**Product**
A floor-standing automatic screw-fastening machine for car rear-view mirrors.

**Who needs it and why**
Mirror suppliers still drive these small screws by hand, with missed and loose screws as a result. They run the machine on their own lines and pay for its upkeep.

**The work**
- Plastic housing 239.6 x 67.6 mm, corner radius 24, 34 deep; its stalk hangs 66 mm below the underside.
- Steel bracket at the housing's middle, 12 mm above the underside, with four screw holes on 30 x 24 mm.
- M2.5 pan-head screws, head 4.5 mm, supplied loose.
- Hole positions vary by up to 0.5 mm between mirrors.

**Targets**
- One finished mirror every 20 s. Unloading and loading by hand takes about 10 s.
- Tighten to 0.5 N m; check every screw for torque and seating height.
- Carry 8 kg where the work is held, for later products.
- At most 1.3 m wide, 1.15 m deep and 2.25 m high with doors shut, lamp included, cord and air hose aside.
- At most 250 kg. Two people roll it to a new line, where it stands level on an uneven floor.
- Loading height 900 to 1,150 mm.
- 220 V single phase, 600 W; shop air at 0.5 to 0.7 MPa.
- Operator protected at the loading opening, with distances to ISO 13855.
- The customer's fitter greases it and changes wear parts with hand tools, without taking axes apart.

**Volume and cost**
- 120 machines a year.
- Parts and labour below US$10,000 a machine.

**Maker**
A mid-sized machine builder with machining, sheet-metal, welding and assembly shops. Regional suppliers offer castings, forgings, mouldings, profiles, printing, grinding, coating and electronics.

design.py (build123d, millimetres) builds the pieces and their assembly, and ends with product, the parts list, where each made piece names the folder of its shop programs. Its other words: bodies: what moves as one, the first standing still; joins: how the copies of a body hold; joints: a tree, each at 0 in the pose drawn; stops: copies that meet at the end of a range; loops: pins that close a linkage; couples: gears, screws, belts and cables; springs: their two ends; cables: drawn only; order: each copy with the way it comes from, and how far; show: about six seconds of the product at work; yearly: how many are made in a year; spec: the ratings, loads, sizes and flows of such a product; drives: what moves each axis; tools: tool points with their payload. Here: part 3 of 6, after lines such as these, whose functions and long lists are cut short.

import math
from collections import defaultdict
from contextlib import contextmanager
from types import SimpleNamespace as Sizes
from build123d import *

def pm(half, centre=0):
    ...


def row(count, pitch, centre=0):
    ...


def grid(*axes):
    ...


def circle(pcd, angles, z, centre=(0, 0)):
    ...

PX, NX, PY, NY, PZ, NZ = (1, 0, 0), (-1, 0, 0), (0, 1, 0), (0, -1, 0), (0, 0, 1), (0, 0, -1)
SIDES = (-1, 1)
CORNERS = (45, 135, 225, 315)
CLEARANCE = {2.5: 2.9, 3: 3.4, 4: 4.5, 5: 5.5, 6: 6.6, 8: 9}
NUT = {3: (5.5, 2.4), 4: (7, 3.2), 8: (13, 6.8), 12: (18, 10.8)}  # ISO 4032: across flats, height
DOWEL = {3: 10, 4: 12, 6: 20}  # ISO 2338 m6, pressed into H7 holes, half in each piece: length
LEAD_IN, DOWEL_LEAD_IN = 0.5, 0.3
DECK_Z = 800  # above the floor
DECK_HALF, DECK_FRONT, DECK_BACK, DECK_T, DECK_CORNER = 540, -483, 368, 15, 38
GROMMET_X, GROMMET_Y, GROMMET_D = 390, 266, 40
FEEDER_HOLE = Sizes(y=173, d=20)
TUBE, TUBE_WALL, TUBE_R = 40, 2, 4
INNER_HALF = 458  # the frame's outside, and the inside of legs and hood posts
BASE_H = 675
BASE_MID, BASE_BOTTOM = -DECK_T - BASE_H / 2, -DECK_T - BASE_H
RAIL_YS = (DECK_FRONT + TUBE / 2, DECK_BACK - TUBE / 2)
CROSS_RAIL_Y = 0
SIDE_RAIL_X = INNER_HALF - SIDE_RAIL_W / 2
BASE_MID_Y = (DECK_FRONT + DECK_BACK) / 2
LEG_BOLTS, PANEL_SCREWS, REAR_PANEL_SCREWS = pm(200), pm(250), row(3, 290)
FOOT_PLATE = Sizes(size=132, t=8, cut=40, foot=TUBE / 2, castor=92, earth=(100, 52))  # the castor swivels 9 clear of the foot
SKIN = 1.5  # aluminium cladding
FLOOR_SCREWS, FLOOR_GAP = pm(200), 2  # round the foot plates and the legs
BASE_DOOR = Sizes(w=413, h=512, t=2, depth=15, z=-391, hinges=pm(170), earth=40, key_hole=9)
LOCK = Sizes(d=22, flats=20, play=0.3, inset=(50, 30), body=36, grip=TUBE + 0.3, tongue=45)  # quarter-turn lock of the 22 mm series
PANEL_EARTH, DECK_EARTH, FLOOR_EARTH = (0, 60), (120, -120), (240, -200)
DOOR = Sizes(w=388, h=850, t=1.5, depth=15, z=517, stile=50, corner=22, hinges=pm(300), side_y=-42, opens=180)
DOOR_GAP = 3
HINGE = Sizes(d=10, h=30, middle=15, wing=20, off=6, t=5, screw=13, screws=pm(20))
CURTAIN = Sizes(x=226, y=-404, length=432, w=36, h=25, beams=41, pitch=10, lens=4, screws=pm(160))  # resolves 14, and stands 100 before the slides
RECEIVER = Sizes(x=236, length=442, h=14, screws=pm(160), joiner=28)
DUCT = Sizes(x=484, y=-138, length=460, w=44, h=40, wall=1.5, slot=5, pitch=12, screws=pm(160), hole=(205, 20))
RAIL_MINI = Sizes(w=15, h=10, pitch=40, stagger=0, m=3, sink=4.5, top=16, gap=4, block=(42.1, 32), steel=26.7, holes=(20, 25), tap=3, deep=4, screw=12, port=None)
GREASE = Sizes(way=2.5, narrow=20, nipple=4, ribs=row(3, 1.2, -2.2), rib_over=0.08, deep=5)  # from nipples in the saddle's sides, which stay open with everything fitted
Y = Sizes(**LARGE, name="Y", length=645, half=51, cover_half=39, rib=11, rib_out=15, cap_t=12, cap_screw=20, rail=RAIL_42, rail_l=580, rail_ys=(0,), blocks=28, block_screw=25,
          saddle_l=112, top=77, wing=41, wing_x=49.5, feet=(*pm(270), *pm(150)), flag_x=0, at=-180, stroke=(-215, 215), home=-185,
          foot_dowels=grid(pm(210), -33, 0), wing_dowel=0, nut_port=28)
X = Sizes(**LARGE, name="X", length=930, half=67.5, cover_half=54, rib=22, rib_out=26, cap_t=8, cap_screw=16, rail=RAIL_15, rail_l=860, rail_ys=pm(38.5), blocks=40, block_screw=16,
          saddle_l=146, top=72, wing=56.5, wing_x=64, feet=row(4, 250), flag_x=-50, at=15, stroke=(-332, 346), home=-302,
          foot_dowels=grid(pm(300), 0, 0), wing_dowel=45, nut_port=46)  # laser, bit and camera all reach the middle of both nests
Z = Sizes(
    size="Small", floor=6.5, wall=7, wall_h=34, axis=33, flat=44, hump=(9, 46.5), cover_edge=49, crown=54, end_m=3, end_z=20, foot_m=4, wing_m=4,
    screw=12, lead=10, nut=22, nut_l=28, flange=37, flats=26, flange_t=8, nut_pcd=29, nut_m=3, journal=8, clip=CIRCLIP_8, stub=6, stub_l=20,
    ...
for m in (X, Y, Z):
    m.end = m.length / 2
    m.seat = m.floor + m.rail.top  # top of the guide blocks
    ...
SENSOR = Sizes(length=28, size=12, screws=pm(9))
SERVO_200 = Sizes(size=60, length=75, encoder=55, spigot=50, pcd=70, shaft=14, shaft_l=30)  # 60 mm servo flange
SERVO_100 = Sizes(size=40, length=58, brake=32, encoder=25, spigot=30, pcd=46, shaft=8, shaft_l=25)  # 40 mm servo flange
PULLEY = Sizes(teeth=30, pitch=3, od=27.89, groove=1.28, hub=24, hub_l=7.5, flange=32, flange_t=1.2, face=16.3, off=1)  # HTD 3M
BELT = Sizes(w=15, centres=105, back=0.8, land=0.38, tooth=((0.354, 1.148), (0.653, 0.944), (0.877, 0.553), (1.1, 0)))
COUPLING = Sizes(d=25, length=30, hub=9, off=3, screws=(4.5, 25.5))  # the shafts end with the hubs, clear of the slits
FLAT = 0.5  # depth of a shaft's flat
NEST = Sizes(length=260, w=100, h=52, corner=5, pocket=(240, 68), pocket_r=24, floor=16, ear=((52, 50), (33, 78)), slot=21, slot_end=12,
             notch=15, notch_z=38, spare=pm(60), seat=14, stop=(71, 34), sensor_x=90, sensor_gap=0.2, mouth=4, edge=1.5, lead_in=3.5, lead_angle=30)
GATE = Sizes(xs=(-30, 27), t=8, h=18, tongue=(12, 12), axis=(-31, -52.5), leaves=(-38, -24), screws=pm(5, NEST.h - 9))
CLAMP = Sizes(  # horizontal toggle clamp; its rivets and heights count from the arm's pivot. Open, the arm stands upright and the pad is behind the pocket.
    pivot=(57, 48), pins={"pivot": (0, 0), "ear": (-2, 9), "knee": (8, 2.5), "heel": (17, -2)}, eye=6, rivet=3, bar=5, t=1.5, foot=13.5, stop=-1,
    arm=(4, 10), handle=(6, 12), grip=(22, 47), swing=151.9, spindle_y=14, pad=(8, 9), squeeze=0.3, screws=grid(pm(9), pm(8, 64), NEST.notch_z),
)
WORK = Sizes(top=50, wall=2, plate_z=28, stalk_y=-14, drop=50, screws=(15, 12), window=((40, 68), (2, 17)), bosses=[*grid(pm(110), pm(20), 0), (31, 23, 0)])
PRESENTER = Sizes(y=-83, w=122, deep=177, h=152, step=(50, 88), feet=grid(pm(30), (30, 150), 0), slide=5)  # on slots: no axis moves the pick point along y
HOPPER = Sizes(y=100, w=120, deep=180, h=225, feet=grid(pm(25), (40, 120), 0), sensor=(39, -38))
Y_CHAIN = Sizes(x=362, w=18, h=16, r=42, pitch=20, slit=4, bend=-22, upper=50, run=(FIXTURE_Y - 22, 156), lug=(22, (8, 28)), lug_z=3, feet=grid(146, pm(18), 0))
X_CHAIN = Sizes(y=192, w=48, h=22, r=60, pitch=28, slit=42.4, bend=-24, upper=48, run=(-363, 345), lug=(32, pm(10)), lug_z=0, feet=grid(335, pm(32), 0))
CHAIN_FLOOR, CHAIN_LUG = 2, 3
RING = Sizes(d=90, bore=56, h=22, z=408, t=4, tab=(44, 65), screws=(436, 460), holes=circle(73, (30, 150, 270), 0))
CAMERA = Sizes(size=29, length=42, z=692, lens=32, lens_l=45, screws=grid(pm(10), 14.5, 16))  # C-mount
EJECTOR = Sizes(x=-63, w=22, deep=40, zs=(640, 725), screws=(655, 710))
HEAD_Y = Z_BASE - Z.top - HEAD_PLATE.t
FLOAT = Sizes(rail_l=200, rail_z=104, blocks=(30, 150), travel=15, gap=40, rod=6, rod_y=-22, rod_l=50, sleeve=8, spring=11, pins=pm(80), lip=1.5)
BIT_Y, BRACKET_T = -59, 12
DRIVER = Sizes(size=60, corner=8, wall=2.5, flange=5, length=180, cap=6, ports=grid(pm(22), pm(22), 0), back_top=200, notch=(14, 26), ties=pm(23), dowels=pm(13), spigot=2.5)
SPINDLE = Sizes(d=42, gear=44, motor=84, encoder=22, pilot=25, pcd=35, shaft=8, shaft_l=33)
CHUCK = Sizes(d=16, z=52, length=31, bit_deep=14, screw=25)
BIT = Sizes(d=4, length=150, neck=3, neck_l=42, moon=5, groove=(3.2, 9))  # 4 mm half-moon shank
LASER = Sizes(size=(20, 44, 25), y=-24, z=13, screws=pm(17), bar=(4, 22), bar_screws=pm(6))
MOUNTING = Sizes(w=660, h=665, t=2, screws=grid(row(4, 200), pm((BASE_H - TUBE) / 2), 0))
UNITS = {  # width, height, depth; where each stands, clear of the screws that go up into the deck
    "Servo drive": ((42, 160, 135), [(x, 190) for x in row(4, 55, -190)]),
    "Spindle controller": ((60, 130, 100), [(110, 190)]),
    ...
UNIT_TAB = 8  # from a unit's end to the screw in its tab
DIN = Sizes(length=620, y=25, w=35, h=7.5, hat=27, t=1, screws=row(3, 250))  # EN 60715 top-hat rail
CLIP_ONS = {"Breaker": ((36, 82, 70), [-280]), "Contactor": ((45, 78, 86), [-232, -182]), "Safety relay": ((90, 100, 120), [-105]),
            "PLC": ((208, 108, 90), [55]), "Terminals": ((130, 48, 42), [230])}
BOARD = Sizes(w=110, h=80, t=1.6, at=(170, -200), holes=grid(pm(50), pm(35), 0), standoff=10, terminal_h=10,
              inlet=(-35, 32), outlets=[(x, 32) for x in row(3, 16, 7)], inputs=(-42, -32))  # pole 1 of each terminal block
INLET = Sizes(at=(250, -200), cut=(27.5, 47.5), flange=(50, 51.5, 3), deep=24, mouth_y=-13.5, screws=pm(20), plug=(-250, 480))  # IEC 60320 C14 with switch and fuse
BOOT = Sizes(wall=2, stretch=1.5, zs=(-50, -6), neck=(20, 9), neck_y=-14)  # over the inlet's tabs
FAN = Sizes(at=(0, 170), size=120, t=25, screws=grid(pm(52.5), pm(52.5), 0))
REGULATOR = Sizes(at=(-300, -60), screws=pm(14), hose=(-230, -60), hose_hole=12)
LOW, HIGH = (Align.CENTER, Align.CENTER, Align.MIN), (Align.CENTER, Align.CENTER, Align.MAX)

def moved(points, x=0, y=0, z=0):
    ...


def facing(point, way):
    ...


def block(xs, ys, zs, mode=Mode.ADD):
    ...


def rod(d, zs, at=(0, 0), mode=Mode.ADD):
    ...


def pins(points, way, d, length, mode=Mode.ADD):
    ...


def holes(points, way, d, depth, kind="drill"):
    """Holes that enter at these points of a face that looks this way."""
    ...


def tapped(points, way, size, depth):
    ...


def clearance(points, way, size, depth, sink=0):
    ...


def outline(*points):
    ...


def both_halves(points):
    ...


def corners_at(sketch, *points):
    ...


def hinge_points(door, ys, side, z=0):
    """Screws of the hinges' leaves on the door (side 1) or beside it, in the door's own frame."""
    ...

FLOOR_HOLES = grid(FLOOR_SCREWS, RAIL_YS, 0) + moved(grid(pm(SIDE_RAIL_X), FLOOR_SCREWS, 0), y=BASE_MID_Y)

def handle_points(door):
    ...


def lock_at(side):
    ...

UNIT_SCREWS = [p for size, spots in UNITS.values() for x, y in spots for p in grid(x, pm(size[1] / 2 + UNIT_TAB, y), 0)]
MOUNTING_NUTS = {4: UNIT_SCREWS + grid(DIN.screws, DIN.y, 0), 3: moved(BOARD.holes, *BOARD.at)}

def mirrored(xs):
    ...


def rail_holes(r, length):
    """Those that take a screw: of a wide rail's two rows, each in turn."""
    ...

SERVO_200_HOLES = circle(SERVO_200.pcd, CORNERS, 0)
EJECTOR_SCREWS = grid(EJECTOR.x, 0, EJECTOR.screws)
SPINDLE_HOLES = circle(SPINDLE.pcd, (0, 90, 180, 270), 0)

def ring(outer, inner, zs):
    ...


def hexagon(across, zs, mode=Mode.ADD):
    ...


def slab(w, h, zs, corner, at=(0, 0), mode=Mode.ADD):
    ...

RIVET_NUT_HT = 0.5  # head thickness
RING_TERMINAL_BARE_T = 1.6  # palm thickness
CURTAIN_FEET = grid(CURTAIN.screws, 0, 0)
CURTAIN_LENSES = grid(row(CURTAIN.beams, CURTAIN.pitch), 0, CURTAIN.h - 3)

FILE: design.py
def make_curtain_emitter():
    c = CURTAIN
    with BuildPart() as emitter:
        block(pm(c.length / 2), pm(c.w / 2), (0, c.h))
        chamfer(emitter.edges().filter_by(Axis.X), 1)
        for side in SIDES:
            block(pm(c.length), (side * (c.w / 2 - 2), side * c.w), (7, 12), Mode.SUBTRACT)
            seam = pm(0.4, side * (c.length / 2 - 6))  # of an end cap
            block(seam, pm(c.w), (c.h - 0.6, c.h), Mode.SUBTRACT)
            for y in pm(c.w / 2):
                block(seam, pm(0.6, y), (0, c.h), Mode.SUBTRACT)
        pins(CURTAIN_LENSES, PZ, c.lens, 3, Mode.SUBTRACT)
        block(pm(c.length / 2 - 10), pm(c.lens / 2 + 2), (c.h - 8, c.h - 3), Mode.SUBTRACT)
        tapped(CURTAIN_FEET, NZ, 4, 8)
    return emitter.part


def make_curtain_optics():
    c = CURTAIN
    with BuildPart() as optics:
        block(pm(c.length / 2 - 10), pm(c.lens / 2 + 2), (c.h - 8, c.h - 3))
        pins(CURTAIN_LENSES, PZ, c.lens, 2.5)
    return optics.part


def make_curtain_plug():
    c = CURTAIN
    with BuildPart() as plug:
        block((c.length / 2, c.length / 2 + 13), pm(c.w / 2 - 4), (6, c.h + 2))
        rod(12, (c.h, c.h + 16), (c.length / 2 + 7, 0))
        block((c.length / 2 + 3, c.length / 2 + 6), pm(c.w / 2), (0, c.h + 5))  # the end bracket
        block((c.length / 2 + 3, c.length / 2 + 13), pm(c.w / 2), (0, 2))
    return plug.part


def make_curtain_receiver():
    r = RECEIVER
    with BuildPart() as receiver:
        block(pm(r.length / 2), pm(CURTAIN.w / 2), (-r.h, 0))
        clearance(grid(r.screws, 0, -r.h), NZ, 4, r.h, 5)
    return receiver.part


def make_duct():
    d = DUCT
    with BuildPart() as duct:
        block(pm(d.length / 2), pm(d.w / 2), (0, d.h - d.wall))
        block(pm(d.length), pm(d.w / 2 - d.wall), (d.wall, d.h), Mode.SUBTRACT)
        with Locations(*grid(row(int(d.length / d.pitch) - 1, d.pitch), 0, 8)):
            Box(d.slot, d.w, d.h - 15, align=LOW, mode=Mode.SUBTRACT)
        clearance(grid(d.screws, 0, d.wall), PZ, 4, d.wall)
        holes([(d.hole[0], 0, d.wall)], PZ, d.hole[1] + 7, d.wall)  # round the deck's grommet
    return duct.part


def make_duct_lid():
    d = DUCT
    with BuildPart() as lid:
        block(pm(d.length / 2), pm(d.w / 2 + 1), (d.h - 6, d.h))
        block(pm(d.length), pm(d.w / 2), (0, d.h - d.wall), Mode.SUBTRACT)
    return lid.part


def snap_bush(hole, length):
    with BuildPart() as bush:
        ring(hole + 5, hole - 4, (0, 2))
        ring(hole, hole - 4, (-length, 0))
        with Locations((0, 0, -length)):
            Cone(hole / 2 - 0.5, hole / 2 + 0.5, 3, align=HIGH)
        rod(hole - 4, (-length - 3, 0), mode=Mode.SUBTRACT)
        block(pm(0.5), pm(hole), (-length - 3, 0), Mode.SUBTRACT)
    return bush.part


def make_deck_grommet():
    return snap_bush(GROMMET_D, DECK_T)


def make_feeder_grommet():
    return snap_bush(FEEDER_HOLE.d, DECK_T)


def make_duct_grommet():
    return snap_bush(DUCT.hole[1], DECK_T)


def make_panel_bush():
    return snap_bush(REGULATOR.hose_hole, SKIN)


def make_cable_bush():
    return snap_bush(12, DRIVER.cap)


# ---- Guides and drive trains. Round parts lie along z, with their flat toward +y.
def rail_section(r, play=0):
    w, waist = r.w / 2 + play, r.w / 2 - 1.5 + play
    with BuildSketch() as section:
        outline(*both_halves([(w, -play), (w, 0.45 * r.h), (waist, 0.58 * r.h), (waist, 0.68 * r.h), (w, 0.8 * r.h), (w, r.h + play)]))
    return section.sketch


def profile_rail(r, length):
    with BuildPart() as rail:
        extrude(Plane.YZ * rail_section(r), amount=length / 2, both=True)
        clearance(grid([x for x, _, _ in rail_holes(r, length)], sorted(set(pm(r.stagger))), r.h), PZ, r.m, r.h, r.sink)
    return rail.part


def guide_holes(r):
    return grid(pm(r.holes[0] / 2), pm(r.holes[1] / 2), r.top)


def guide_block(r, caps=True):
    with BuildPart() as guide:
        if caps:
            block(pm(r.block[0] / 2), pm(r.block[1] / 2 - 0.5), (r.gap, r.top - 0.6))
        block(pm(r.steel / 2), pm(r.block[1] / 2), (r.gap, r.top))
        extrude(Plane.YZ * rail_section(r, 0.05), amount=r.block[0], both=True, mode=Mode.SUBTRACT)
        tapped(guide_holes(r), PZ, r.tap, r.deep)
        if r.port:
            for x in pm(r.port[0]):
                rod(3.6, (r.top - 0.6, r.top), (x, r.port[1]))
                rod(2, (r.top - 2, r.top), (x, r.port[1]), Mode.SUBTRACT)
    return guide.part


def make_x_rail():
    return profile_rail(X.rail, X.rail_l)


def make_y_rail():
    return profile_rail(Y.rail, Y.rail_l)


def make_z_rail():
    return profile_rail(Z.rail, Z.rail_l)


def make_float_rail():
    return profile_rail(RAIL_MINI, FLOAT.rail_l)


def make_x_guide_block():
    return guide_block(X.rail)


def make_y_guide_block():
    return guide_block(Y.rail)


def make_z_guide_block():
    return guide_block(Z.rail)


def make_float_block():
    return guide_block(RAIL_MINI, caps=False)


SEAL_T = 1.5


def float_block_ends(inner, outer):
    r = RAIL_MINI
    with BuildPart() as ends:
        for side in SIDES:
            block((side * inner, side * outer), pm(r.block[1] / 2 - 0.5), (r.gap, r.top - 0.6))
        extrude(Plane.YZ * rail_section(r, 0.05), amount=r.block[0], both=True, mode=Mode.SUBTRACT)
    return ends.part


def make_float_block_caps():
    return float_block_ends(RAIL_MINI.steel / 2, RAIL_MINI.block[0] / 2 - SEAL_T)


def make_float_block_seals():
    return float_block_ends(RAIL_MINI.block[0] / 2 - SEAL_T, RAIL_MINI.block[0] / 2)


def flat(d, zs):
    block(pm(d), (d / 2 - FLAT, d), zs, Mode.SUBTRACT)


def ball_screw(m):
    neck = m.lock_x + m.lock[1] + 1.5
    groove = (m.tail_bearing - m.clip.groove_w, m.tail_bearing)
    with BuildPart() as screw:
        rod(m.screw, m.thread)
        rod(m.journal, (m.tail_bearing - 3, neck))
        rod(m.stub, (neck, m.end + m.stub_l))
        rims = screw.edges().filter_by(GeomType.CIRCLE).sort_by(Axis.Z)
        chamfer([rims[0], rims[-1]], LEAD_IN)
        flat(m.stub, (neck + 1, m.end + m.stub_l))
        rod(m.screw, groove, mode=Mode.SUBTRACT)
        rod(m.clip.groove, groove)  # groove for a DIN 471 circlip
    return screw.part


def ball_nut(m):
    with BuildPart() as nut:
        rod(m.flange, (0, m.flange_t))
        block(pm(m.flange), pm(m.flats / 2), (0, m.flange_t), Mode.INTERSECT)
        rod(m.nut - 0.02, (-m.nut_l, 0))
        chamfer(nut.edges().sort_by(Axis.Z)[0], LEAD_IN)
        rod(m.screw + 0.1, (-m.nut_l, m.flange_t), mode=Mode.SUBTRACT)
        clearance(moved(m.nut_holes, z=m.flange_t), PZ, m.nut_m, m.flange_t)
        port = m.nut_port - m.saddle_l / 2  # grease goes round a groove and in through one hole
        rod(m.nut, pm(GREASE.way / 2, port), mode=Mode.SUBTRACT)
        ring(m.nut - 2, m.screw + 0.1, pm(GREASE.way / 2, port))
        holes([(0, m.nut / 2, port)], PY, 2, m.nut / 2)
    return nut.part


def race(m):
    """The diameter at which a bearing's inner ring ends."""
    return m.journal + 0.32 * (m.bearing - m.journal)


def bearing_ring(m, outer, rows):
    with BuildPart() as part:
        ring(*((m.bearing, race(m) + 0.1) if outer else (race(m), m.journal)), (0, rows * m.ring))
        with Locations(*grid(0, 0, row(rows, m.ring, rows * m.ring / 2))):  # a row of balls, and its groove in the outer ring
            Torus(race(m) / 2, (m.bearing - m.journal) / 8 + 0.1 * outer, mode=Mode.SUBTRACT if outer else Mode.ADD)
        if outer:
            for z in (0, rows * m.ring):  # the seals lie a little deeper than the rings
                rod(m.bearing - 4.5, pm(0.3, z), mode=Mode.SUBTRACT)
    return part.part


def lock_nut(m):
    with BuildPart() as nut:
        ring(race(m) - 0.5, m.journal, (0, 1))
        ring(m.lock[0], m.journal, (1, m.lock[1]))
        for x, y, _ in circle(m.lock[0], CORNERS, 0):
            rod(3, (1, m.lock[1]), (x, y), Mode.SUBTRACT)
    return nut.part


def circlip(m):
    with BuildPart() as clip:
        ring(race(m) - 0.5, m.clip.groove, (-m.clip.t, 0))
        block(pm(0.6), (0, m.bearing), (-m.clip.t, 0), Mode.SUBTRACT)
    return clip.part


def buffer(m):
    with BuildPart() as part:
        ring(m.nut - 2, m.screw + 2, (0, m.buffer))
    return part.part


def make_sensor():
    """Its back lies on z = 0; it looks along +y."""
    with BuildPart() as sensor:
        slab(SENSOR.length, SENSOR.size, (0, SENSOR.size), 1.5)
        clearance(grid(SENSOR.screws, 0, SENSOR.size), PZ, 3, SENSOR.size)
    return sensor.part


def motor_case(size, corner, zs):
    with BuildSketch(Plane.XY.offset(zs[0])) as square:
        Rectangle(size, size)
        chamfer(square.vertices(), corner)
    extrude(square.sketch, amount=zs[1] - zs[0])


def motor_room(s):
    rod(s.size / 2 + 1, (10 - s.length, -12), mode=Mode.SUBTRACT)
    rod(s.shaft + 0.1, (-s.length, 3), mode=Mode.SUBTRACT)


def servo_rotor(s):
    with BuildPart() as rotor:
        rod(s.shaft, (1 - s.length, s.shaft_l))
        chamfer(rotor.edges().sort_by(Axis.Z)[-1], LEAD_IN)
        rod(s.size / 2, (11 - s.length, -13))
        flat(s.shaft, (6, s.shaft_l))
    return rotor.part


SOCKET = Sizes(h=10, w=18)  # a motor's keyed sockets, on its +x side
SERVO_200_SOCKETS = (-SERVO_200.length - 14, -SERVO_200.length - 40)
SERVO_100_SOCKETS = (-SERVO_100.length + 12, -SERVO_100.length - SERVO_100.brake - 12)


def sockets(s, zs):
    for z in zs:
        block((0, s.size / 2 + SOCKET.h), pm(SOCKET.w / 2), pm(SOCKET.w / 2, z))


def make_servo_200_stator():
    s = SERVO_200
    with BuildPart() as stator:
        slab(s.size, s.size, (-8, 0), 4)
        motor_case(s.size, 11, (-s.length, -8))
        rod(s.spigot, (0, 3))
        motor_room(s)
        clearance(SERVO_200_HOLES, PZ, 5, 8)
        pins(moved(SERVO_200_HOLES, z=-8), NZ, 10.5, s.length, Mode.SUBTRACT)  # room for the screws and their key
    return stator.part


def make_servo_200_encoder():
    s = SERVO_200
    with BuildPart() as encoder:
        slab(s.size - 2, s.size - 2, (-s.length - s.encoder, -s.length), 16)
        fillet(encoder.edges().group_by(Axis.Z)[0], 5)
        pins(SERVO_200_HOLES, NZ, 10.5, s.length + s.encoder, Mode.SUBTRACT)
        sockets(s, SERVO_200_SOCKETS)
    return encoder.part


def make_servo_200_rotor():
    return servo_rotor(SERVO_200)


def make_servo_100_stator():
    s = SERVO_100
    with BuildPart() as stator:
        slab(s.size, s.size, (-5, 0), 2)
        motor_case(s.size, 13.5, (-s.length, -5))
        rod(s.spigot - 0.02, (0, 2.5))
        sockets(s, SERVO_100_SOCKETS[:1])
        motor_room(s)
        clearance(circle(s.pcd, CORNERS[1::2], 0), PZ, 4, 5)
    return stator.part


def make_servo_100_brake():
    s = SERVO_100
    with BuildPart() as brake:
        motor_case(s.size, 13.5, (-s.length - s.brake, -s.length))
    return brake.part


def make_servo_100_encoder():
    s = SERVO_100
    with BuildPart() as encoder:
        rod(s.size - 2, (-s.length - s.brake - s.encoder, -s.length - s.brake))
        sockets(s, SERVO_100_SOCKETS[1:])
    return encoder.part


def make_servo_100_rotor():
    return servo_rotor(SERVO_100)


PULLEY_L = PULLEY.hub_l + 2 * PULLEY.flange_t + PULLEY.face


def pulley(shaft):
    p = PULLEY
    with BuildSketch() as groove:
        outline((0.3, 1), (-p.groove, 0.92), (-p.groove, -0.92), (0.3, -1))
        fillet(groove.vertices().sort_by(Axis.X)[:2], 0.88)
    with BuildPart() as wheel:
        rod(p.hub, (0, p.hub_l))
        for z in (p.hub_l, PULLEY_L - p.flange_t):
            rod(p.flange, (z, z + p.flange_t))
        with BuildSketch(Plane.XY.offset(p.hub_l + p.flange_t)):
            Circle(p.od / 2)
            with PolarLocations(p.od / 2, p.teeth):
                add(groove.sketch, mode=Mode.SUBTRACT)
        extrude(amount=p.face)
        rod(shaft, (0, PULLEY_L), mode=Mode.SUBTRACT)
        tapped([(0, p.hub / 2, p.hub_l / 2)], PY, 4, p.hub / 2)
    return wheel.part


def make_screw_pulley():
    return pulley(Y.stub)


def make_motor_pulley():
    return pulley(SERVO_200.shaft)


def make_belt():
    r, c = PULLEY.teeth * PULLEY.pitch / (2 * math.pi), BELT.centres

    def spot(s, h):  # s along the pitch line from the top of the first pulley, h outside it
        back, s = divmod(s, c + math.pi * r)
        turn = max(s - c, 0) / r
        x, y = min(s, c) + (r + h) * math.sin(turn), (r + h) * math.cos(turn)
        return (c - x, -y) if back else (x, y)

    half = [(u, -BELT.land - depth) for u, depth in BELT.tooth]
    tooth = [(-u, h) for u, h in reversed(half)] + half
    with BuildPart() as belt:
        with BuildSketch():
            with Locations((c / 2, 0)):
                SlotCenterToCenter(c, 2 * (r + BELT.back))
            Polygon(*[spot((k + 0.5) * PULLEY.pitch + u, h) for k in range(2 * c // PULLEY.pitch + PULLEY.teeth) for u, h in tooth], align=None, mode=Mode.SUBTRACT)
        extrude(amount=BELT.w / 2, both=True)
    return belt.part


COUPLING_SCREWS = grid(0, COUPLING.d / 2, COUPLING.screws)


def make_coupling():
    c = COUPLING
    with BuildPart() as coupling:
        ring(c.d, Z.stub, (0, c.length))
        rod(SERVO_100.shaft, (c.hub, c.length), mode=Mode.SUBTRACT)
        rod(SERVO_100.shaft + 1, (c.hub, c.length - c.hub), mode=Mode.SUBTRACT)
        for z, side in zip(row(4, 2.5, c.length / 2), SIDES * 2):  # the slits that let it flex
            block(pm(c.d), (-side * 6, side * c.d), pm(0.3, z), Mode.SUBTRACT)
        tapped(COUPLING_SCREWS, PY, 4, c.d / 2)
    return coupling.part


def chain_band(c, h, bend, runs):
    """Side view of a bend and of the straight runs that begin at it, given as (height, length)."""
    with BuildSketch() as band:
        with Locations((bend, c.h / 2 + c.r)):
            Circle(c.r + h / 2)
            Circle(c.r - h / 2, mode=Mode.SUBTRACT)
            Rectangle(2 * c.r, 4 * c.r, align=(Align.MIN, Align.CENTER), mode=Mode.SUBTRACT)
        for z, length in runs:
            with Locations((bend, z)):
                Rectangle(length, h, align=(Align.MIN, Align.CENTER))
    return Plane.XZ * band.sketch


def chain_links(c, bend, z, length):
    count = round(math.pi * c.r / c.pitch)
    joints = [Location((bend, c.h / 2 + c.r), 90 + 180 * k / count) * Location((c.r, 0)) for k in range(count + 1)]
    joints += [Location((bend + x, z), 90) for x in range(c.pitch, int(length) - c.h // 2, c.pitch)]
    extrude(chain_band(c, c.h, bend, [(z, length)]), amount=c.w / 2 - 0.8, both=True)
    with BuildSketch(Plane.XZ) as rivets:
        with Locations(*joints):
            Circle(c.h / 4)
    extrude(rivets.sketch, amount=c.w / 2, both=True)
    with BuildSketch(Plane.XZ) as gaps:
        with Locations(*joints):
            outline((c.h / 4 + 0.5, 0), (c.h / 2 + 1, -3), (c.h / 2 + 1, 3))
    extrude(gaps.sketch, amount=c.w, both=True, mode=Mode.SUBTRACT)
    extrude(chain_band(c, c.h - 2 * CHAIN_FLOOR, bend, [(z, length)]), amount=c.w / 2 - 2.8, both=True, mode=Mode.SUBTRACT)


def chain_run(c):
    with BuildPart() as run:
        chain_links(c, c.run[0], c.h / 2, c.run[1] - c.run[0])
        block(pm(2 * c.r, c.run[0]), pm(c.w), (c.h, 3 * c.r), Mode.SUBTRACT)
        block((c.run[0] - c.r, c.run[1]), pm(c.slit / 2), (CHAIN_FLOOR, c.h), Mode.SUBTRACT)  # the leads are pressed in through this
        block(pm(8, c.feet[0][0]), pm(c.feet[1][1] + 5), (0, CHAIN_FLOOR))
        clearance(moved(c.feet, z=CHAIN_FLOOR), PZ, 4, CHAIN_FLOOR)
    return run.part


def chain_lug_holes(c, side):
    return grid(c.lug[1], side * c.lug[0], 2 * c.r + c.lug_z + CHAIN_LUG)


def chain_bend(c, side):
    with BuildPart() as chain:
        chain_links(c, c.bend, c.h / 2 + 2 * c.r, c.upper)
        block(pm(2 * c.r, c.bend), pm(c.w), (-1, c.h + 0.2), Mode.SUBTRACT)
        block(pm(16, sum(c.lug[1]) / 2), (side * (c.w / 2 - 2), side * (c.lug[0] + 6)), (2 * c.r + c.lug_z, 2 * c.r + c.lug_z + CHAIN_LUG))
        clearance(chain_lug_holes(c, side), PZ, 4, CHAIN_LUG)
    return chain.part


def make_y_chain_run():
    return chain_run(Y_CHAIN)


def make_y_chain_bend_left():
    return chain_bend(Y_CHAIN, -1)


def make_y_chain_bend_right():
    return chain_bend(Y_CHAIN, 1)


def make_x_chain_run():
    return chain_run(X_CHAIN)


def make_x_chain_bend():
    return chain_bend(X_CHAIN, -1)


# ---- On the nest, in its coordinates
def clamp_pin(name):
    """Where one of the toggle clamp's rivets stands in the nest, as (y, z)."""
    return tuple(a + b for a, b in zip(CLAMP.pivot, CLAMP.pins[name]))


CLAMP_SIDE = Plane((0, *CLAMP.pivot), x_dir=PY, z_dir=PX)


def eyes(*names, mode=Mode.ADD, d=CLAMP.eye):
    with Locations(*[CLAMP.pins[name] for name in names]):
        Circle(d / 2, mode=mode)


def cheeks(sketch, *rivets):
    """Two cheeks of sheet, and the rivets that draw them against the arm and the link."""
    c = CLAMP
    for side in SIDES:
        extrude(CLAMP_SIDE.offset(side * c.bar / 2) * sketch, amount=c.t, dir=(side, 0, 0))
        pins([(side * (c.bar / 2 + c.t), *clamp_pin(name)) for name in rivets], (side, 0, 0), c.rivet + 1.5, 0.8)
    pins([(-c.bar / 2, *clamp_pin(name)) for name in rivets], PX, c.rivet, c.bar)


def make_clamp_base():
    c, foot = CLAMP, NEST.notch_z - CLAMP.pivot[1]
    (heel, _), r = c.pins["heel"], c.eye / 2
    with BuildSketch() as cheek:
        outline((-r, foot), (heel + r, foot), (heel + r, c.pins["heel"][1]), (heel, c.stop), (r, c.stop), (0, 0), (-r, 0))
        eyes("pivot", "heel")
    with BuildPart() as base:
        block(pm(c.foot), (c.pivot[0] - 5, c.pivot[0] + heel + r), (NEST.notch_z, NEST.notch_z + c.t))
        cheeks(cheek.sketch, "pivot", "heel")
        clearance(moved(c.screws, z=c.t), PZ, 4, c.t)
    return base.part

def make_clamp_arm():
    """With its spindle and the two nuts that set it."""
    c, r = CLAMP, CLAMP.eye / 2
    tip, (low, high) = c.spindle_y - c.pivot[0] - 5, c.arm
    with BuildPart() as arm:
        with BuildSketch(CLAMP_SIDE):
            outline((tip, low), (-7, low), (-r, 0), (r, 0), (1, high), (tip, high))
            eyes("pivot", "ear")
            eyes("pivot", "ear", mode=Mode.SUBTRACT, d=c.rivet + 0.05)
        extrude(amount=c.bar / 2, both=True)
        at, z = (0, c.spindle_y), c.pivot[1]
        rod(4, (WORK.plate_z + c.pad[1] / 2, z + high + 6), at)
        for zs in ((z + low - 3, z + low), (z + high, z + high + 3)):
            rod(7.5, zs, at)
    return arm.part


def make_clamp_pad():
    (d, h), at = CLAMP.pad, (0, CLAMP.spindle_y)
    with BuildPart() as pad:
        rod(d, (WORK.plate_z - CLAMP.squeeze, WORK.plate_z + h), at)
        chamfer(pad.edges().sort_by(Axis.Z)[0], 0.8)
        rod(4, (WORK.plate_z + h / 2, WORK.plate_z + h), at, Mode.SUBTRACT)
    return pad.part


def make_clamp_link():
    c = CLAMP
    with BuildPart() as link:
        with BuildSketch(CLAMP_SIDE):
            SlotCenterPoint([(a + b) / 2 for a, b in zip(c.pins["knee"], c.pins["heel"])], c.pins["heel"], c.eye - 0.5)
            eyes("knee", "heel", mode=Mode.SUBTRACT, d=c.rivet + 0.05)
        extrude(amount=c.bar / 2, both=True)
    return link.part


def make_clamp_handle():
    """Shut, its knee lies on the base, 0.7 past the line from ear to heel; open, its nose does."""
    c, (low, high) = CLAMP, CLAMP.handle
    with BuildSketch() as cheek:
        outline((c.pins["ear"][0], high), (c.pins["ear"][0] - 1.5, low + 0.5), (6, 0), (11, 1), (15, low), (c.grip[0] + 10, low), (c.grip[0] + 10, high))
        eyes("ear")
        eyes("knee", d=2 * (c.pins["knee"][1] - c.stop))
    with BuildPart() as handle:
        cheeks(cheek.sketch, "ear", "knee")
        block(pm(c.bar / 2), [c.pivot[0] + c.grip[0] + y for y in (0, 10)], [c.pivot[1] + z for z in c.handle])
    return handle.part


def make_clamp_grip():
    c, (y, z) = CLAMP, CLAMP.pivot
    with BuildPart() as grip:
        slab(14, c.grip[1] - c.grip[0], (z + c.handle[0] - 1.5, z + c.handle[1] + 1.5), 5, (0, y + sum(c.grip) / 2))
        fillet(grip.edges().filter_by(Axis.Z, reverse=True), 1.2)
        block(pm(c.bar / 2 + c.t), (y, y + c.grip[0] + 10), [z + v for v in c.handle], Mode.SUBTRACT)
    return grip.part


def gate_leaf(side):
    x, y = GATE.axis
    z = sum(GATE.screws) / 2
    knuckles = [pm(3, z)] if side > 0 else [(z - 9, z - 3.1), (z + 3.1, z + 9)]
    with BuildPart() as leaf:
        block((x + side * 2.6, x + side * 11), (-NEST.w / 2 - 1, -NEST.w / 2), pm(9, z))
        for zs in knuckles:
            rod(4.6, zs, GATE.axis)
            block((x, x + side * 3), (-NEST.w / 2 - 1, -NEST.w / 2), zs)
        rod(2 + 0.1 * (side > 0), pm(9, z), GATE.axis, Mode.SUBTRACT if side > 0 else Mode.ADD)
        clearance(grid(GATE.leaves[side > 0], y + 1.5, GATE.screws), NY, 3, 1)
    return leaf.part


def make_gate_hinge_fixed():
    return gate_leaf(-1)


def make_gate_hinge_leaf():
    return gate_leaf(1)


def make_part_sensor():
    with BuildPart() as sensor:
        rod(6, (-14, NEST.floor - NEST.sensor_gap))
        hexagon(10, (-3, 0))
    return sensor.part


def make_mirror_housing():
    w, (length, width) = WORK, NEST.pocket
    with BuildPart() as housing:
        slab(length - 0.4, width - 0.4, (NEST.floor, w.top), NEST.pocket_r)
        slab(length - 2 * w.wall, width - 2 * w.wall, (NEST.floor + w.wall, w.top), NEST.pocket_r - w.wall, mode=Mode.SUBTRACT)
        for x in pm(70):
            block(pm(1, x), pm(width / 2 - 1), (NEST.floor, w.plate_z))
            block(pm(38, x), pm(1), (NEST.floor, w.plate_z - 3))
        for x in mirrored((36, 92)):
            block(pm(0.75, x), pm(width / 2 - 1), (NEST.floor, w.plate_z - 5))
        block(*w.window, (NEST.floor, w.plate_z), Mode.SUBTRACT)
        pins(moved(w.bosses, z=NEST.floor + w.wall), PZ, 5, w.top - NEST.floor - 8)
        holes(moved(w.bosses, z=w.top - 8 + w.wall), PZ, 2, 8)
        slab(44, 40, (NEST.floor, w.plate_z - 2), 5)
        rod(14, (12 - w.drop, NEST.floor), (0, w.stalk_y))
        rod(24, (0, NEST.floor), (0, w.stalk_y))
        with Locations((0, w.stalk_y, -3)):
            Sphere(11)  # the stalk's ball joint
        with BuildSketch(Plane.XZ.offset(-w.stalk_y)):
            outline((-19, -w.drop), (19, -w.drop), (19, 7 - w.drop), (8, 20 - w.drop), (-8, 20 - w.drop), (-19, 7 - w.drop))
        extrude(amount=12, both=True)
    return housing.part


def make_mirror_bracket():
    with BuildPart() as bracket:
        slab(42, 38, (WORK.plate_z - 2, WORK.plate_z), 4)
        holes([(0, -4, WORK.plate_z)], PZ, 18, 2)
        holes(grid(*map(pm, WORK.screws), WORK.plate_z), PZ, CLEARANCE[2.5], 2)  # where the machine sets its screws
    return bracket.part


# ---- Presenter and hopper: origin under the middle of the front
PRESENTER_WINDOW = (pm(14), (0, 2), (47, PRESENTER.step[1] - 3))
PRESENTER_LID = (pm(55), (PRESENTER.step[0] + 14, PRESENTER.deep - 6), (PRESENTER.h - 2, PRESENTER.h))


def make_presenter_case():
    p = PRESENTER
    with BuildPart() as case:
        with BuildSketch(Plane.YZ) as side:
            outline((0, 0), (p.deep, 0), (p.deep, p.h), (p.step[0] + 3, p.h), p.step, (0, p.step[1]))
            fillet(corners_at(side, (p.step[0] + 3, p.h)), 8)
            fillet(corners_at(side, (0, p.step[1]), p.step, (p.deep, p.h)), 3)
        extrude(amount=p.w / 2, both=True)
        fillet(case.edges().filter_by(lambda e: abs(abs(e.center().X) - p.w / 2) < 0.01 and e.center().Z > 1), 2)
        block(pm(52), (p.step[0] + 17, p.deep - 9), (p.step[1] - 20, p.h), Mode.SUBTRACT)  # the bin
        block(*PRESENTER_LID, Mode.SUBTRACT)
        block(*PRESENTER_WINDOW, Mode.SUBTRACT)
        block((-12, 16), (p.step[0] - 4, p.step[0] + 20), (p.step[1], p.step[1] + 16), Mode.SUBTRACT)  # the rails come out here
        holes(grid(pm(15), 0, 23), NY, 8, 6)  # trimmers
        tapped(p.feet, NZ, 4, 8)
    return case.part


def make_presenter_lid():
    """With the dark front window, the rocker switch and the trimmers."""
    z = PRESENTER.step[1]
    with BuildPart() as lid:
        block(*PRESENTER_LID)
        throat = (PRESENTER.h - 40, PRESENTER.h)  # the hopper's chute empties through here
        block(pm(26), (106, 142), throat)
        block(pm(24), (108, 140), throat, Mode.SUBTRACT)
        block(*PRESENTER_WINDOW)
        block(pm(4), (-1.5, 0), (56, 72))
        block((40, 54), (20, 40), (z, z + 4))
        rod(6, (z, z + 3), (-51, 24))
        for x in pm(33):
            block(pm(5, x), (8, 34), (z, z + 4))
        pins(grid(pm(15), 1, 23), PY, 8, 5)
    return lid.part


PICK_Y = HEAD_Y + BIT_Y - PRESENTER.y


def make_presenter_escapement():
    y, z = PRESENTER.step
    with BuildPart() as escapement:
        block(pm(28), (3, 34), (z, z + 3))
        for x in pm(2.5):  # the rails
            block(pm(1, x), (30, y - 4), (z, z + 7))
            block(pm(1, x), (y - 4, y + 18), (z + 1, z + 7))
        block((2, 22), (y - 10, y - 6), (z + 5, z + 13))
        block((18, 24), (y - 10, y - 6), (z + 5, z + 36))  # the holding plate's arm
        rod(3, (z, z + 3), (0, PICK_Y), Mode.SUBTRACT)
    return escapement.part


def make_hopper():
    h = HOPPER
    with BuildPart() as hopper:
        with BuildSketch(Plane.YZ):
            outline((0, 0), (h.deep, 0), (h.deep, h.h), (32, h.h), (32, PRESENTER.h + 4), (0, PRESENTER.h + 4))
        extrude(amount=h.w / 2, both=True)
        block(pm(h.w / 2 - 1.5), (33.5, h.deep - 1.5), (PRESENTER.h, h.h - 1.5), Mode.SUBTRACT)
        block(pm(h.w / 2 - 8), (30, 36), (PRESENTER.h + 12, h.h - 10), Mode.SUBTRACT)
        with BuildSketch(Plane.YZ):  # the chute over the presenter's bin
            outline((-45, PRESENTER.h + 8), (60, PRESENTER.h + 34), (60, PRESENTER.h), (64, PRESENTER.h), (64, PRESENTER.h + 48), (-45, PRESENTER.h + 20))
        extrude(amount=25, both=True)
        with BuildSketch(Plane.YZ):
            outline((-46, PRESENTER.h + 10), (60, PRESENTER.h + 36), (60, PRESENTER.h + 50), (-46, PRESENTER.h + 22))
        extrude(amount=23, both=True, mode=Mode.SUBTRACT)
        block((25, h.sensor[0] + 8), pm(7, h.sensor[1]), pm(1, PRESENTER.h + 14))  # the level sensor's bracket
        rod(8, (PRESENTER.h, h.h), h.sensor, Mode.SUBTRACT)
        pins(grid(pm(h.w / 2 - 4), 32, (172, 194)), NY, 5.5, 2)  # screw heads
        for side in SIDES:
            pins(grid(side * h.w / 2, 50, (81, 113, 139)), (side, 0, 0), 5.5, 2)
        slab(h.w - 10, h.deep - 42, (h.h - 0.6, h.h), 3, (0, h.deep / 2 + 16), Mode.SUBTRACT)  # the seam round its lid
        slab(h.w - 12, h.deep - 44, (h.h - 0.6, h.h), 2, (0, h.deep / 2 + 16))
        tapped(h.feet, NZ, 4, 8)
    return hopper.part


def make_hopper_sensor():
    """Looks down into the presenter's bin, and runs the hopper when screws are low."""
    z = PRESENTER.h + 14
    with BuildPart() as sensor:
        rod(8, (z - 10, z + 20), HOPPER.sensor)
        for zs in ((z - 4, z - 1), (z + 1, z + 4)):
            rod(13, zs, HOPPER.sensor)
    return sensor.part


def make_feeder_plug():
    with BuildPart() as plug:
        block(pm(10), pm(7), pm(14))
        block(pm(11), pm(8), pm(2))
    return plug.part


# ---- On the carriage and the head
def make_ring_light():
    with BuildPart() as light:
        ring(RING.d, RING.bore, (-RING.h, 0))
        with Locations((0, 0, -RING.h)):
            Cone(RING.d / 2 - 4, RING.bore / 2, 10, align=LOW, mode=Mode.SUBTRACT)
        tapped(RING.holes, PZ, 3, 7)
    return light.part


def make_camera():
    with BuildPart() as camera:
        slab(CAMERA.size, CAMERA.size, (0, CAMERA.length), 2)
        rod(25.4, (0, 5), mode=Mode.SUBTRACT)  # C-mount
        rod(12, (CAMERA.length, CAMERA.length + 8))
        tapped(CAMERA.screws, PY, 3, 5)
    return camera.part


def make_lens():
    with BuildPart() as lens:
        rod(25.4, (0, 4))
        rod(CAMERA.lens - 4, (-CAMERA.lens_l, 0))
        for z in (-12, -26, 4 - CAMERA.lens_l):
            rod(CAMERA.lens, pm(4, z))
        rod(22, (-CAMERA.lens_l, 3 - CAMERA.lens_l), mode=Mode.SUBTRACT)
    return lens.part


def make_ejector():
    e = EJECTOR
    with BuildPart() as ejector:
        block(pm(e.w / 2, e.x), (-e.deep, 0), e.zs)
        fillet(ejector.edges().filter_by(Axis.Z), 2)
        pins(grid(e.x, (-10, -30), e.zs[1]), PZ, 12, 10)  # air and signals
        pins([(e.x, -e.deep, sum(e.screws) / 2)], NY, 12, 10)  # vacuum
        clearance(moved(EJECTOR_SCREWS, y=-e.deep), NY, 4, e.deep, 16)
    return ejector.part


def make_spindle_gearbox():
    s = SPINDLE
    with BuildPart() as gearbox:
        rod(s.d, (0, s.gear))
        rod(s.pilot - 0.02, (-2, 0))
        rod(s.d - 8, (20, s.gear), mode=Mode.SUBTRACT)
        rod(s.shaft + 0.1, (-2, 20), mode=Mode.SUBTRACT)
        tapped(SPINDLE_HOLES, NZ, 3, 7)
    return gearbox.part


def make_spindle_output():
    s = SPINDLE
    with BuildPart() as output:
        rod(s.shaft, (-s.shaft_l, 21))
        rod(s.d - 9, (20.1, s.gear - 1))  # the planet carrier
        rod(6, (s.gear - 12, s.gear), mode=Mode.SUBTRACT)
        block((s.shaft / 2 - FLAT, s.shaft), pm(s.shaft), (-s.shaft_l, -5), Mode.SUBTRACT)
    return output.part


def make_spindle_stator():
    s = SPINDLE
    top = s.gear + s.motor
    with BuildPart() as stator:
        rod(s.d, (s.gear, top))
        rod(s.d - 4, (top, top + s.encoder))
        rod(21, (s.gear + 8, top - 8), mode=Mode.SUBTRACT)
        rod(5.1, (s.gear, top), mode=Mode.SUBTRACT)
    return stator.part


def make_spindle_rotor():
    s = SPINDLE
    with BuildPart() as rotor:
        rod(5, (s.gear - 11, s.gear + s.motor - 1))
        rod(20, (s.gear + 9, s.gear + s.motor - 9))
    return rotor.part


CHUCK_SCREW = grid(CHUCK.d / 2, 0, CHUCK.screw)


def make_chuck():
    """A quick chuck: the half-moon drives the bit, and a ball in its groove holds it until the sleeve is lifted."""
    c = CHUCK
    with BuildPart() as chuck:
        rod(c.d, (0, c.length))
        chamfer(chuck.edges().filter_by(GeomType.CIRCLE), 1)
        with Locations((0, 0, c.bit_deep + 2)):
            Torus(c.d / 2, 0.5, mode=Mode.SUBTRACT)  # the sleeve's edge
        rod(BIT.d + 0.04, (0, c.bit_deep), mode=Mode.SUBTRACT)
        block((0, BIT.d), pm(BIT.d), (c.bit_deep - BIT.moon, c.bit_deep))
        with Locations((BIT.groove[0] / 2 + 1.05, 0, c.bit_deep - BIT.groove[1])):
            Sphere(1)
        rod(SPINDLE.shaft, (c.bit_deep, c.length), mode=Mode.SUBTRACT)
        tapped(CHUCK_SCREW, PX, 4, c.d / 2 - 2)
    return chuck.part


def make_bit():
    """Origin at the top of its shank."""
    b = BIT
    with BuildPart() as bit:
        rod(b.d, (b.neck_l - b.length, 0))
        rod(b.neck, (-b.length, 0))
        chamfer(bit.edges().sort_by(Axis.Z)[0], 1.2)
        block((0, b.d), pm(b.d), (-b.moon, 0), Mode.SUBTRACT)
        rod(2 * b.d, pm(1, -b.groove[1]), mode=Mode.SUBTRACT)
        rod(b.groove[0], pm(1, -b.groove[1]))
        for x, y, _ in grid(pm(1.3), pm(1.3), 0):  # the cross's flutes
            block(pm(1, x), pm(1, y), (-b.length, 3 - b.length), Mode.SUBTRACT)
    return bit.part


def make_hose_fitting():
    with BuildPart() as fitting:
        rod(5, (-3, 0))
        hexagon(10, (0, 4))
        rod(10, (4, 16))
        rod(2.5, (-3, 4), mode=Mode.SUBTRACT)
        rod(6, (4, 16), mode=Mode.SUBTRACT)
    return fitting.part


def make_laser_sensor():
    x, y, z = LASER.size
    with BuildPart() as sensor:
        block((-x, 0), pm(y / 2), pm(z / 2))
        fillet(sensor.edges().filter_by(Axis.X), 2)
        block((2 - x, -2), pm(14), (-z, 1 - z / 2), Mode.SUBTRACT)  # its window
        block((3 - x, -3), (4 - y / 2, 2), (z / 2 - 0.5, z), Mode.SUBTRACT)  # display
        pins(grid(pm(4, -x / 2), -y / 2, pm(4)), NY, 4, 0.8)  # keys
        clearance(grid(-x, LASER.screws, 0), NX, 3, x, 1.5)
    return sensor.part


def make_shoulder_screw():
    with BuildPart() as screw:
        rod(5, (-9.5, 0))
        rod(FLOAT.rod, (0, FLOAT.rod_l))
        rod(10, (FLOAT.rod_l, FLOAT.rod_l + 4.5))
        hexagon(3, (FLOAT.rod_l + 2, FLOAT.rod_l + 4.5), Mode.SUBTRACT)
    return screw.part


def make_stop_sleeve():
    with BuildPart() as sleeve:
        ring(FLOAT.sleeve, FLOAT.rod + 0.2, (0, FLOAT.gap - FLOAT.travel))
    return sleeve.part


# ---- Controls
def screw_on_unit(name):
    w, h, deep = UNITS[name][0]
    with BuildPart() as unit:
        block(pm(w / 2), pm(h / 2), (0, deep))
        block(pm(w / 2), pm(h / 2 + 2 * UNIT_TAB), (0, 2))
        for y in row(3, h / 4):  # keyed sockets
            block(pm(w / 4), pm(h / 10, y), (deep, deep + 6))
        for y in row(int(h / 14), 10):  # vents
            block((w / 2 - 1, w), pm(2, y), (deep / 4, 3 * deep / 4), Mode.SUBTRACT)
        clearance(grid(0, pm(h / 2 + UNIT_TAB), 2), PZ, 4, 2)
    return unit.part


def make_din_rail():
    d = DIN
    with BuildPart() as rail:
        with BuildSketch(Plane.YZ):
            outline(*both_halves([(d.hat / 2, 0), (d.hat / 2, d.h - d.t), (d.w / 2, d.h - d.t), (d.w / 2, d.h), (d.hat / 2 - d.t, d.h), (d.hat / 2 - d.t, d.t)]))
        extrude(amount=d.length / 2, both=True)
        clearance(grid(d.screws, 0, d.t), PZ, 4, d.t)
    return rail.part


def clip_on_unit(name):
    (w, h, deep), d = CLIP_ONS[name][0], DIN
    with BuildPart() as unit:
        block(pm(w / 2), pm(h / 2), (d.h - 3, 0.7 * deep))
        block(pm(w / 2), pm(0.28 * h), (d.h, deep))
        block(pm(w), pm(d.w / 2), (d.h - d.t, d.h), Mode.SUBTRACT)
        block(pm(w), pm(d.w / 2 - 0.6), (0, d.h), Mode.SUBTRACT)  # leaves the catches behind the rail's lips
        holes(grid(row(max(int(w / 15), 2), 12), pm(0.39 * h), 0.7 * deep), PZ, 4, 4)  # terminal screws
    return unit.part


def make_standoff():
    with BuildPart() as standoff:
        hexagon(5.5, (0, BOARD.standoff))
        rod(3, (-6, 0))
        tapped([(0, 0, BOARD.standoff)], PZ, 3, 7)
    return standoff.part


INLET_HOLES = grid(INLET.screws, 0, 0)
REGULATOR_HOLES = grid(REGULATOR.screws, 0, 0)
INLET_POLES = moved([(-7, -2, 0), (7, -2, 0), (0, 2, 0)], y=INLET.mouth_y)  # IEC 60320 C14: live, neutral, earth


def make_inlet_pin():
    with BuildPart() as pin:
        block(pm(1), pm(2), (-INLET.deep - 8, 2))
    return pin.part


def make_connector_contact():
    with BuildPart() as contact:
        block(pm(2), pm(3), (-12, 24))
        block(pm(1), pm(2), (-12, 6), Mode.SUBTRACT)
    return contact.part


def make_mains_inlet():
    with BuildPart() as inlet:
        w, h, t = INLET.flange
        slab(w, h, (0, t), 9)
        slab(INLET.cut[0] - 0.4, INLET.cut[1] - 0.4, (-INLET.deep, 0), 2.3)
        slab(24, 16, (-12, t), 3, (0, INLET.mouth_y), Mode.SUBTRACT)
        block(pm(9), (8, 20), (t, t + 3))  # rocker
        block(pm(12), (-3, 4), (t, t + 0.5))  # fuse drawer
        for x, y, _ in INLET_POLES:
            block(pm(1, x), pm(2, y), (-INLET.deep, -12), Mode.SUBTRACT)
        clearance(INLET_HOLES, NZ, 3, t)
    return inlet.part


def make_inlet_boot():
    (w, h), b = [size - 0.4 - BOOT.stretch for size in INLET.cut], BOOT
    with BuildPart() as boot:
        slab(w + 2 * b.wall, h + 2 * b.wall, b.zs, 2.3 + b.wall)
        slab(w, h, (b.zs[0] + b.wall, 0), 2.3, mode=Mode.SUBTRACT)
        slab(*b.neck, b.zs, 4, (0, b.neck_y), Mode.SUBTRACT)
    return boot.part


def make_mains_connector():
    """IEC 60320 C13, pushed into the inlet."""
    with BuildPart() as connector:
        at = (0, INLET.mouth_y)
        slab(24, 16, (-12, 5), 3, at)
        slab(28, 20, (5, 36), 5, at)
        rod(12, (36, 52), at)
        for x, y, _ in INLET_POLES:
            block(pm(2, x), pm(3, y), (-12, 24), Mode.SUBTRACT)
    return connector.part


def make_mains_plug():
    with BuildPart() as plug:
        block(pm(18), (0, 32), (0, 30))
        fillet(plug.edges().filter_by(Axis.Y), 6)
        pins([(0, 0, 15)], NY, 12, 16)
        for x, z in ((-7, 11), (7, 11), (0, 22)):
            block(pm(0.75, x), (32, 50), pm(3.2, z))
    return plug.part


def make_fan():
    with BuildPart() as fan:
        slab(FAN.size, FAN.size, (-FAN.t, 0), 6)
        rod(FAN.size - 4, (-FAN.t, 0), mode=Mode.SUBTRACT)
        rod(42, (2 - FAN.t, 0))
        block(pm(FAN.size / 2 - 1), pm(2), (-3, 0))
        with PolarLocations(36, 7):
            with Locations(Location((0, 0, -FAN.t / 2), (40, 0, 0))):
                Box(38, 22, 1.2)
        clearance(FAN.screws, PZ, 4, FAN.t)
    return fan.part


def make_air_regulator():
    with BuildPart() as regulator:
        block(pm(20), pm(20), (0, 46))
        pins([(0, 20, 25)], PY, 28, 34)
        pins([(0, -20, 25)], NY, 34, 70)
        pins([(0, 0, 46)], PZ, 38, 14)  # gauge
        pins([(-32, 0, 25)], PX, 14, 64)
        tapped(REGULATOR_HOLES, NZ, 4, 8)
    return regulator.part


# ---- The build sheet: every copy with its place and its body, in the order of assembly
# Set screws, shoulder screws, the nozzle tip and every screw in a module or on a slide go in with medium thread lock.
places, bodies, steps = defaultdict(list), {"frame": []}, [[]]
joins, joints, couples, loops, stops, earths = [], [], [], [], [], []
ON_DECK = Pos(0, 0, DECK_Z)


def frame_at(origin, x=PX, z=PZ):
    return ON_DECK * Location(Plane(origin, x_dir=x, z_dir=z))


def point_in(frame, point):
    return [round(v, 3) for v in (frame * Pos(*point)).position]


def way_in(frame, way):
    return [round(v, 6) for v in (frame * Pos(*way)).position - frame.position]


def way_out(frame, way, travel, then):
    """then: a second straight move, where the first does not lead into the open."""
    if then:
        return {"path": [way_in(frame, [travel * v for v in way]), way_in(frame, then)]}
    return {"from": way_in(frame, way), "travel": travel}


def put(frame, way, travel, *parts, body="frame", then=None, **words):
    """One step: parts are (piece, place in the frame) or (piece, place, body); they come from that way. Gives the copies' names."""
    names = []
    for piece, place, *own in parts:
        places[piece].append(frame * place)
        names.append(f"{piece}-{len(places[piece])}")
        bodies.setdefault(own[0] if own else body, []).append(names[-1])
    steps[-1].append({"put": names, **(words or way_out(frame, way, travel, then))})
    return names if len(names) > 1 else names[0]


def screws(frame, kind, size, length, points, way, body="frame", clear=1, then=None):
    return put(frame, way, length + clear, *[(f"{kind} screw M{size}x{length}", facing(p, way)) for p in points], body=body, then=then)


@contextmanager
def group(name, frame, way, travel, then=None):
    steps.append([])
    yield
    built = steps.pop()
    steps[-1] += [{"group": name, "steps": built}, {"put": [f"@{name}"], **way_out(frame, way, travel, then)}]


def joint(name, kind, on, frame, at, axis, span=None, **words):
    joints.append({"name": name, "type": kind, "on": on, "moves": name, "at": point_in(frame, at), "axis": way_in(frame, axis), **({"range": list(span)} if span else {}), **words})


HERE = Location()


def names_of(copies):
    return copies if isinstance(copies, list) else [copies]


def nuts(f, piece, points, way, body="frame"):
    return names_of(put(f, way, 12, *[(piece, facing(p, way)) for p in points], body=body))


def dowels(f, d, points, way, holder, body="frame"):
    """Pressed into the holder from that way, to stand half on each side of the joint at these points."""
    spots = [facing(p, way) * Pos(0, 0, -DOWEL[d] / 2) for p in points]
    joins.extend([pin, holder, "press"] for pin in names_of(put(f, way, DOWEL[d] + 5, *[(f"Dowel {d}x{DOWEL[d]}", spot) for spot in spots], body=body)))


def clinch_nuts(f, size, points, way, sheet):
    joins.extend([nut, sheet, "press"] for nut in nuts(f, f"Clinch nut M{size}", points, way))


def rivet_nuts(points, way, tube):
    joins.extend([nut, tube, "crimp"] for nut in nuts(ON_DECK, "Rivet nut", points, way))


def earth_point(f, sheet=None, t=0, body="frame"):
    """A lug on the face z = 0, pointing along x: on a stud in a sheet, or under a screw in a plate."""
    if sheet:
        joins.append([put(f, NZ, 15, ("Earth stud", Pos(0, 0, -t)), body=body), sheet, "press"])
    put(f, PZ, 12, ("Earth lug", HERE), body=body)
    if sheet:
        nuts(f, "Nut M4", [(0, 0, RING_TERMINAL_BARE_T)], PZ, body)
    else:
        screws(f, "Button", 4, 8, [(0, 0, RING_TERMINAL_BARE_T)], PZ)
    earths.append((body, ON_DECK.inverse() * f))


def build_frame():
    x, low, high = INNER_HALF - TUBE / 2, BASE_BOTTOM + TUBE / 2, -DECK_T - TUBE / 2
    posts = {(side, y): put(ON_DECK, PZ, BASE_H, ("Frame post", Pos(side * x, y, BASE_MID) * Rot(0, 90 - 90 * side, 0))) for side in SIDES for y in RAIL_YS}
    sides, rails = {}, {}
    for z, name, way in ((low, "Bottom rail", NZ), (high, "Top rail", PZ)):
        for side in SIDES:
            sides[side, z] = put(ON_DECK, way, TUBE + 5, ("Side rail", Pos(side * SIDE_RAIL_X, BASE_MID_Y, z) * Rot(0, 0, 90)))
            joins.extend([sides[side, z], posts[side, y], "weld"] for y in RAIL_YS)
        for y in RAIL_YS:
            rails[y, z] = rail = put(ON_DECK, way, TUBE + 5, (name, Pos(0, y, z)))
            joins.extend([rail, posts[side, y], "weld"] for side in SIDES)
        rails[CROSS_RAIL_Y, z] = cross = put(ON_DECK, way, TUBE + 5, ("Cross rail", Pos(0, CROSS_RAIL_Y, z)))
        joins.extend([cross, sides[side, z], "weld"] for side in SIDES)
    under = BASE_BOTTOM - FOOT_PLATE.t
    corners = [(-1, 0, 0), (1, 0, 90), (1, 1, 180), (-1, 1, 270)]
    frames = [ON_DECK * Pos(side * INNER_HALF, (DECK_FRONT, DECK_BACK)[back], under) * Rot(0, 0, turn) for side, back, turn in corners]
    for f, (side, back, _) in zip(frames, corners):
        plate = put(f, NZ, 20, ("Foot plate", HERE))
        joins.extend([plate, tube, "weld"] for tube in (posts[side, RAIL_YS[back]], rails[RAIL_YS[back], low], sides[side, low]))
    fittings = [(grid(FLOOR_SCREWS, y, BASE_BOTTOM), NZ, rails[y, low]) for y in RAIL_YS]
    fittings += [(moved(grid(side * SIDE_RAIL_X, FLOOR_SCREWS, BASE_BOTTOM), y=BASE_MID_Y), NZ, sides[side, low]) for side in SIDES]
    fittings += [([(u, CROSS_RAIL_Y - TUBE / 2, z) for u, v, _ in MOUNTING.screws if v > 0], NY, rails[CROSS_RAIL_Y, z]) for z in (low, high)]
    fittings += [(moved(grid(side * x, DECK_BACK, REAR_PANEL_SCREWS), z=BASE_MID), PY, posts[side, RAIL_YS[1]]) for side in SIDES]
    return frames, fittings


def fit_feet(frames):
    s, drop = FOOT_PLATE, DECK_Z + BASE_BOTTOM - FOOT_PLATE.t
    under = BASE_BOTTOM - RIVET_NUT_HT - SKIN
    at = ON_DECK * Pos(0, BASE_MID_Y, under)
    with group("floor", at, NZ, 30):
        earth_point(at * Pos(*FLOOR_EARTH, SKIN) * Rot(0, 0, 180), put(at, NZ, 10, ("Floor", HERE)), SKIN)
    screws(ON_DECK, "Button", 4, 12, moved(FLOOR_HOLES, z=under), NZ)
    earth_point(frames[1] * Pos(*s.earth, s.t) * Rot(0, 0, 45))
    for f in frames:
        put(f, NZ, 25, ("Castor", Pos(s.castor, s.castor, 0) * Rot(0, 0, 45)))
        put(f, PZ, 50, ("Nut M12", Pos(s.castor, s.castor, s.t)))
        with group(f"foot {len(places['Castor'])}", f, NZ, 40):
            put(f, NZ, 10, ("Levelling foot", Pos(s.foot, s.foot, -drop)))
            put(f, PZ, 50, ("Nut M12", Pos(s.foot, s.foot, -NUT[12][1])))


def hang_door(name, piece, door, f, hinges, wall, clear=1, **words):
    """f: the door's own frame, handle toward +x; wall: the thickness of what it hangs on."""
    x = -(door.w + DOOR_GAP) / 2
    with group(name, f, NZ, 30):
        leaf = put(f, NZ, 30, (piece, HERE), body=name)
        for y in hinges:
            put(f, NZ, 20, ("Hinge pin", Pos(x, y)), ("Hinge sleeve", Pos(x, y), name))
        screws(f, "Button", 4, 6, hinge_points(door, hinges, 1, door.t), PZ, name)
    screws(f, "Button", 4, 6, hinge_points(door, hinges, -1, wall), PZ, clear=clear)
    joint(name, "hinge", "frame", f, (x, 0, -HINGE.off), PY, (0, DOOR.opens), **words)
    return leaf


def fit_lock(name, f, side):
    """The tongue stands behind the bottom rail, so that only a key opens the mains compartment."""
    f = f * Pos(*lock_at(side)) * Rot(0, 0, 90 - 90 * side)
    barrel = put(f, NZ, LOCK.body + 5, ("Lock body", HERE), body=name)
    put(f, PZ, LOCK.body + 5, ("Lock ring", Pos(0, 0, BASE_DOOR.t)), body=name)
    tongue = put(f, PZ, LOCK.body + 10, ("Lock tongue", HERE), body=f"{name} lock")
    joint(f"{name} lock", "hinge", name, f, (0, 0, 0), (0, 0, -side), (0, 90), holds_by=[barrel, tongue])


def fit_handle(name, door, f):
    put(f, NZ, 20, ("Handle", Pos(handle_points(door)[0][0], 0)), body=name)
    screws(f, "Button", 4, 8, handle_points(door), PZ, name)


def door_frame(wall, x, y, hand):
    return wall * Pos(x, y) * Rot(0, 0, 90 - 90 * hand)


PLATE_Y = CROSS_RAIL_Y - TUBE / 2 - RIVET_NUT_HT - MOUNTING.t
CONTROLS = frame_at((0, PLATE_Y, BASE_MID), PX, NY)


def build_controls():
    f = CONTROLS
    with group("controls", f, PZ, 15, (0, BASE_H + 10, 0)):
        plate = put(f, PZ, 10, ("Mounting plate", HERE))
        for size, points in MOUNTING_NUTS.items():
            clinch_nuts(f, size, moved(points, z=-MOUNTING.t), NZ, plate)
        for name, (_, spots) in UNITS.items():
            put(f, PZ, 20, *[(name, Pos(*spot)) for spot in spots])
        screws(f, "Button", 4, 6, moved(UNIT_SCREWS, z=2), PZ)
        rail = put(f, PZ, 20, ("DIN rail", Pos(0, DIN.y)))
        screws(f, "Button", 4, 6, grid(DIN.screws, DIN.y, DIN.t), PZ)
        for name, (_, xs) in CLIP_ONS.items():
            joins.extend([put(f, PZ, 20, (name, Pos(x, DIN.y))), rail, "snap"] for x in xs)
        spots = moved(BOARD.holes, *BOARD.at)
        put(f, PZ, 10, *[("Standoff", Pos(*p)) for p in spots])
        put(f, PZ, 20, ("Interface board", Pos(*BOARD.at, BOARD.standoff)))
        screws(f, "Button", 3, 6, moved(spots, z=BOARD.standoff + BOARD.t), PZ)
    for side in SIDES:
        screws(f, "Button", 4, 12, [p for p in MOUNTING.screws if p[1] * side > 0], PZ, clear=150, then=(2 * INNER_HALF, -6 * TUBE * side, 0))
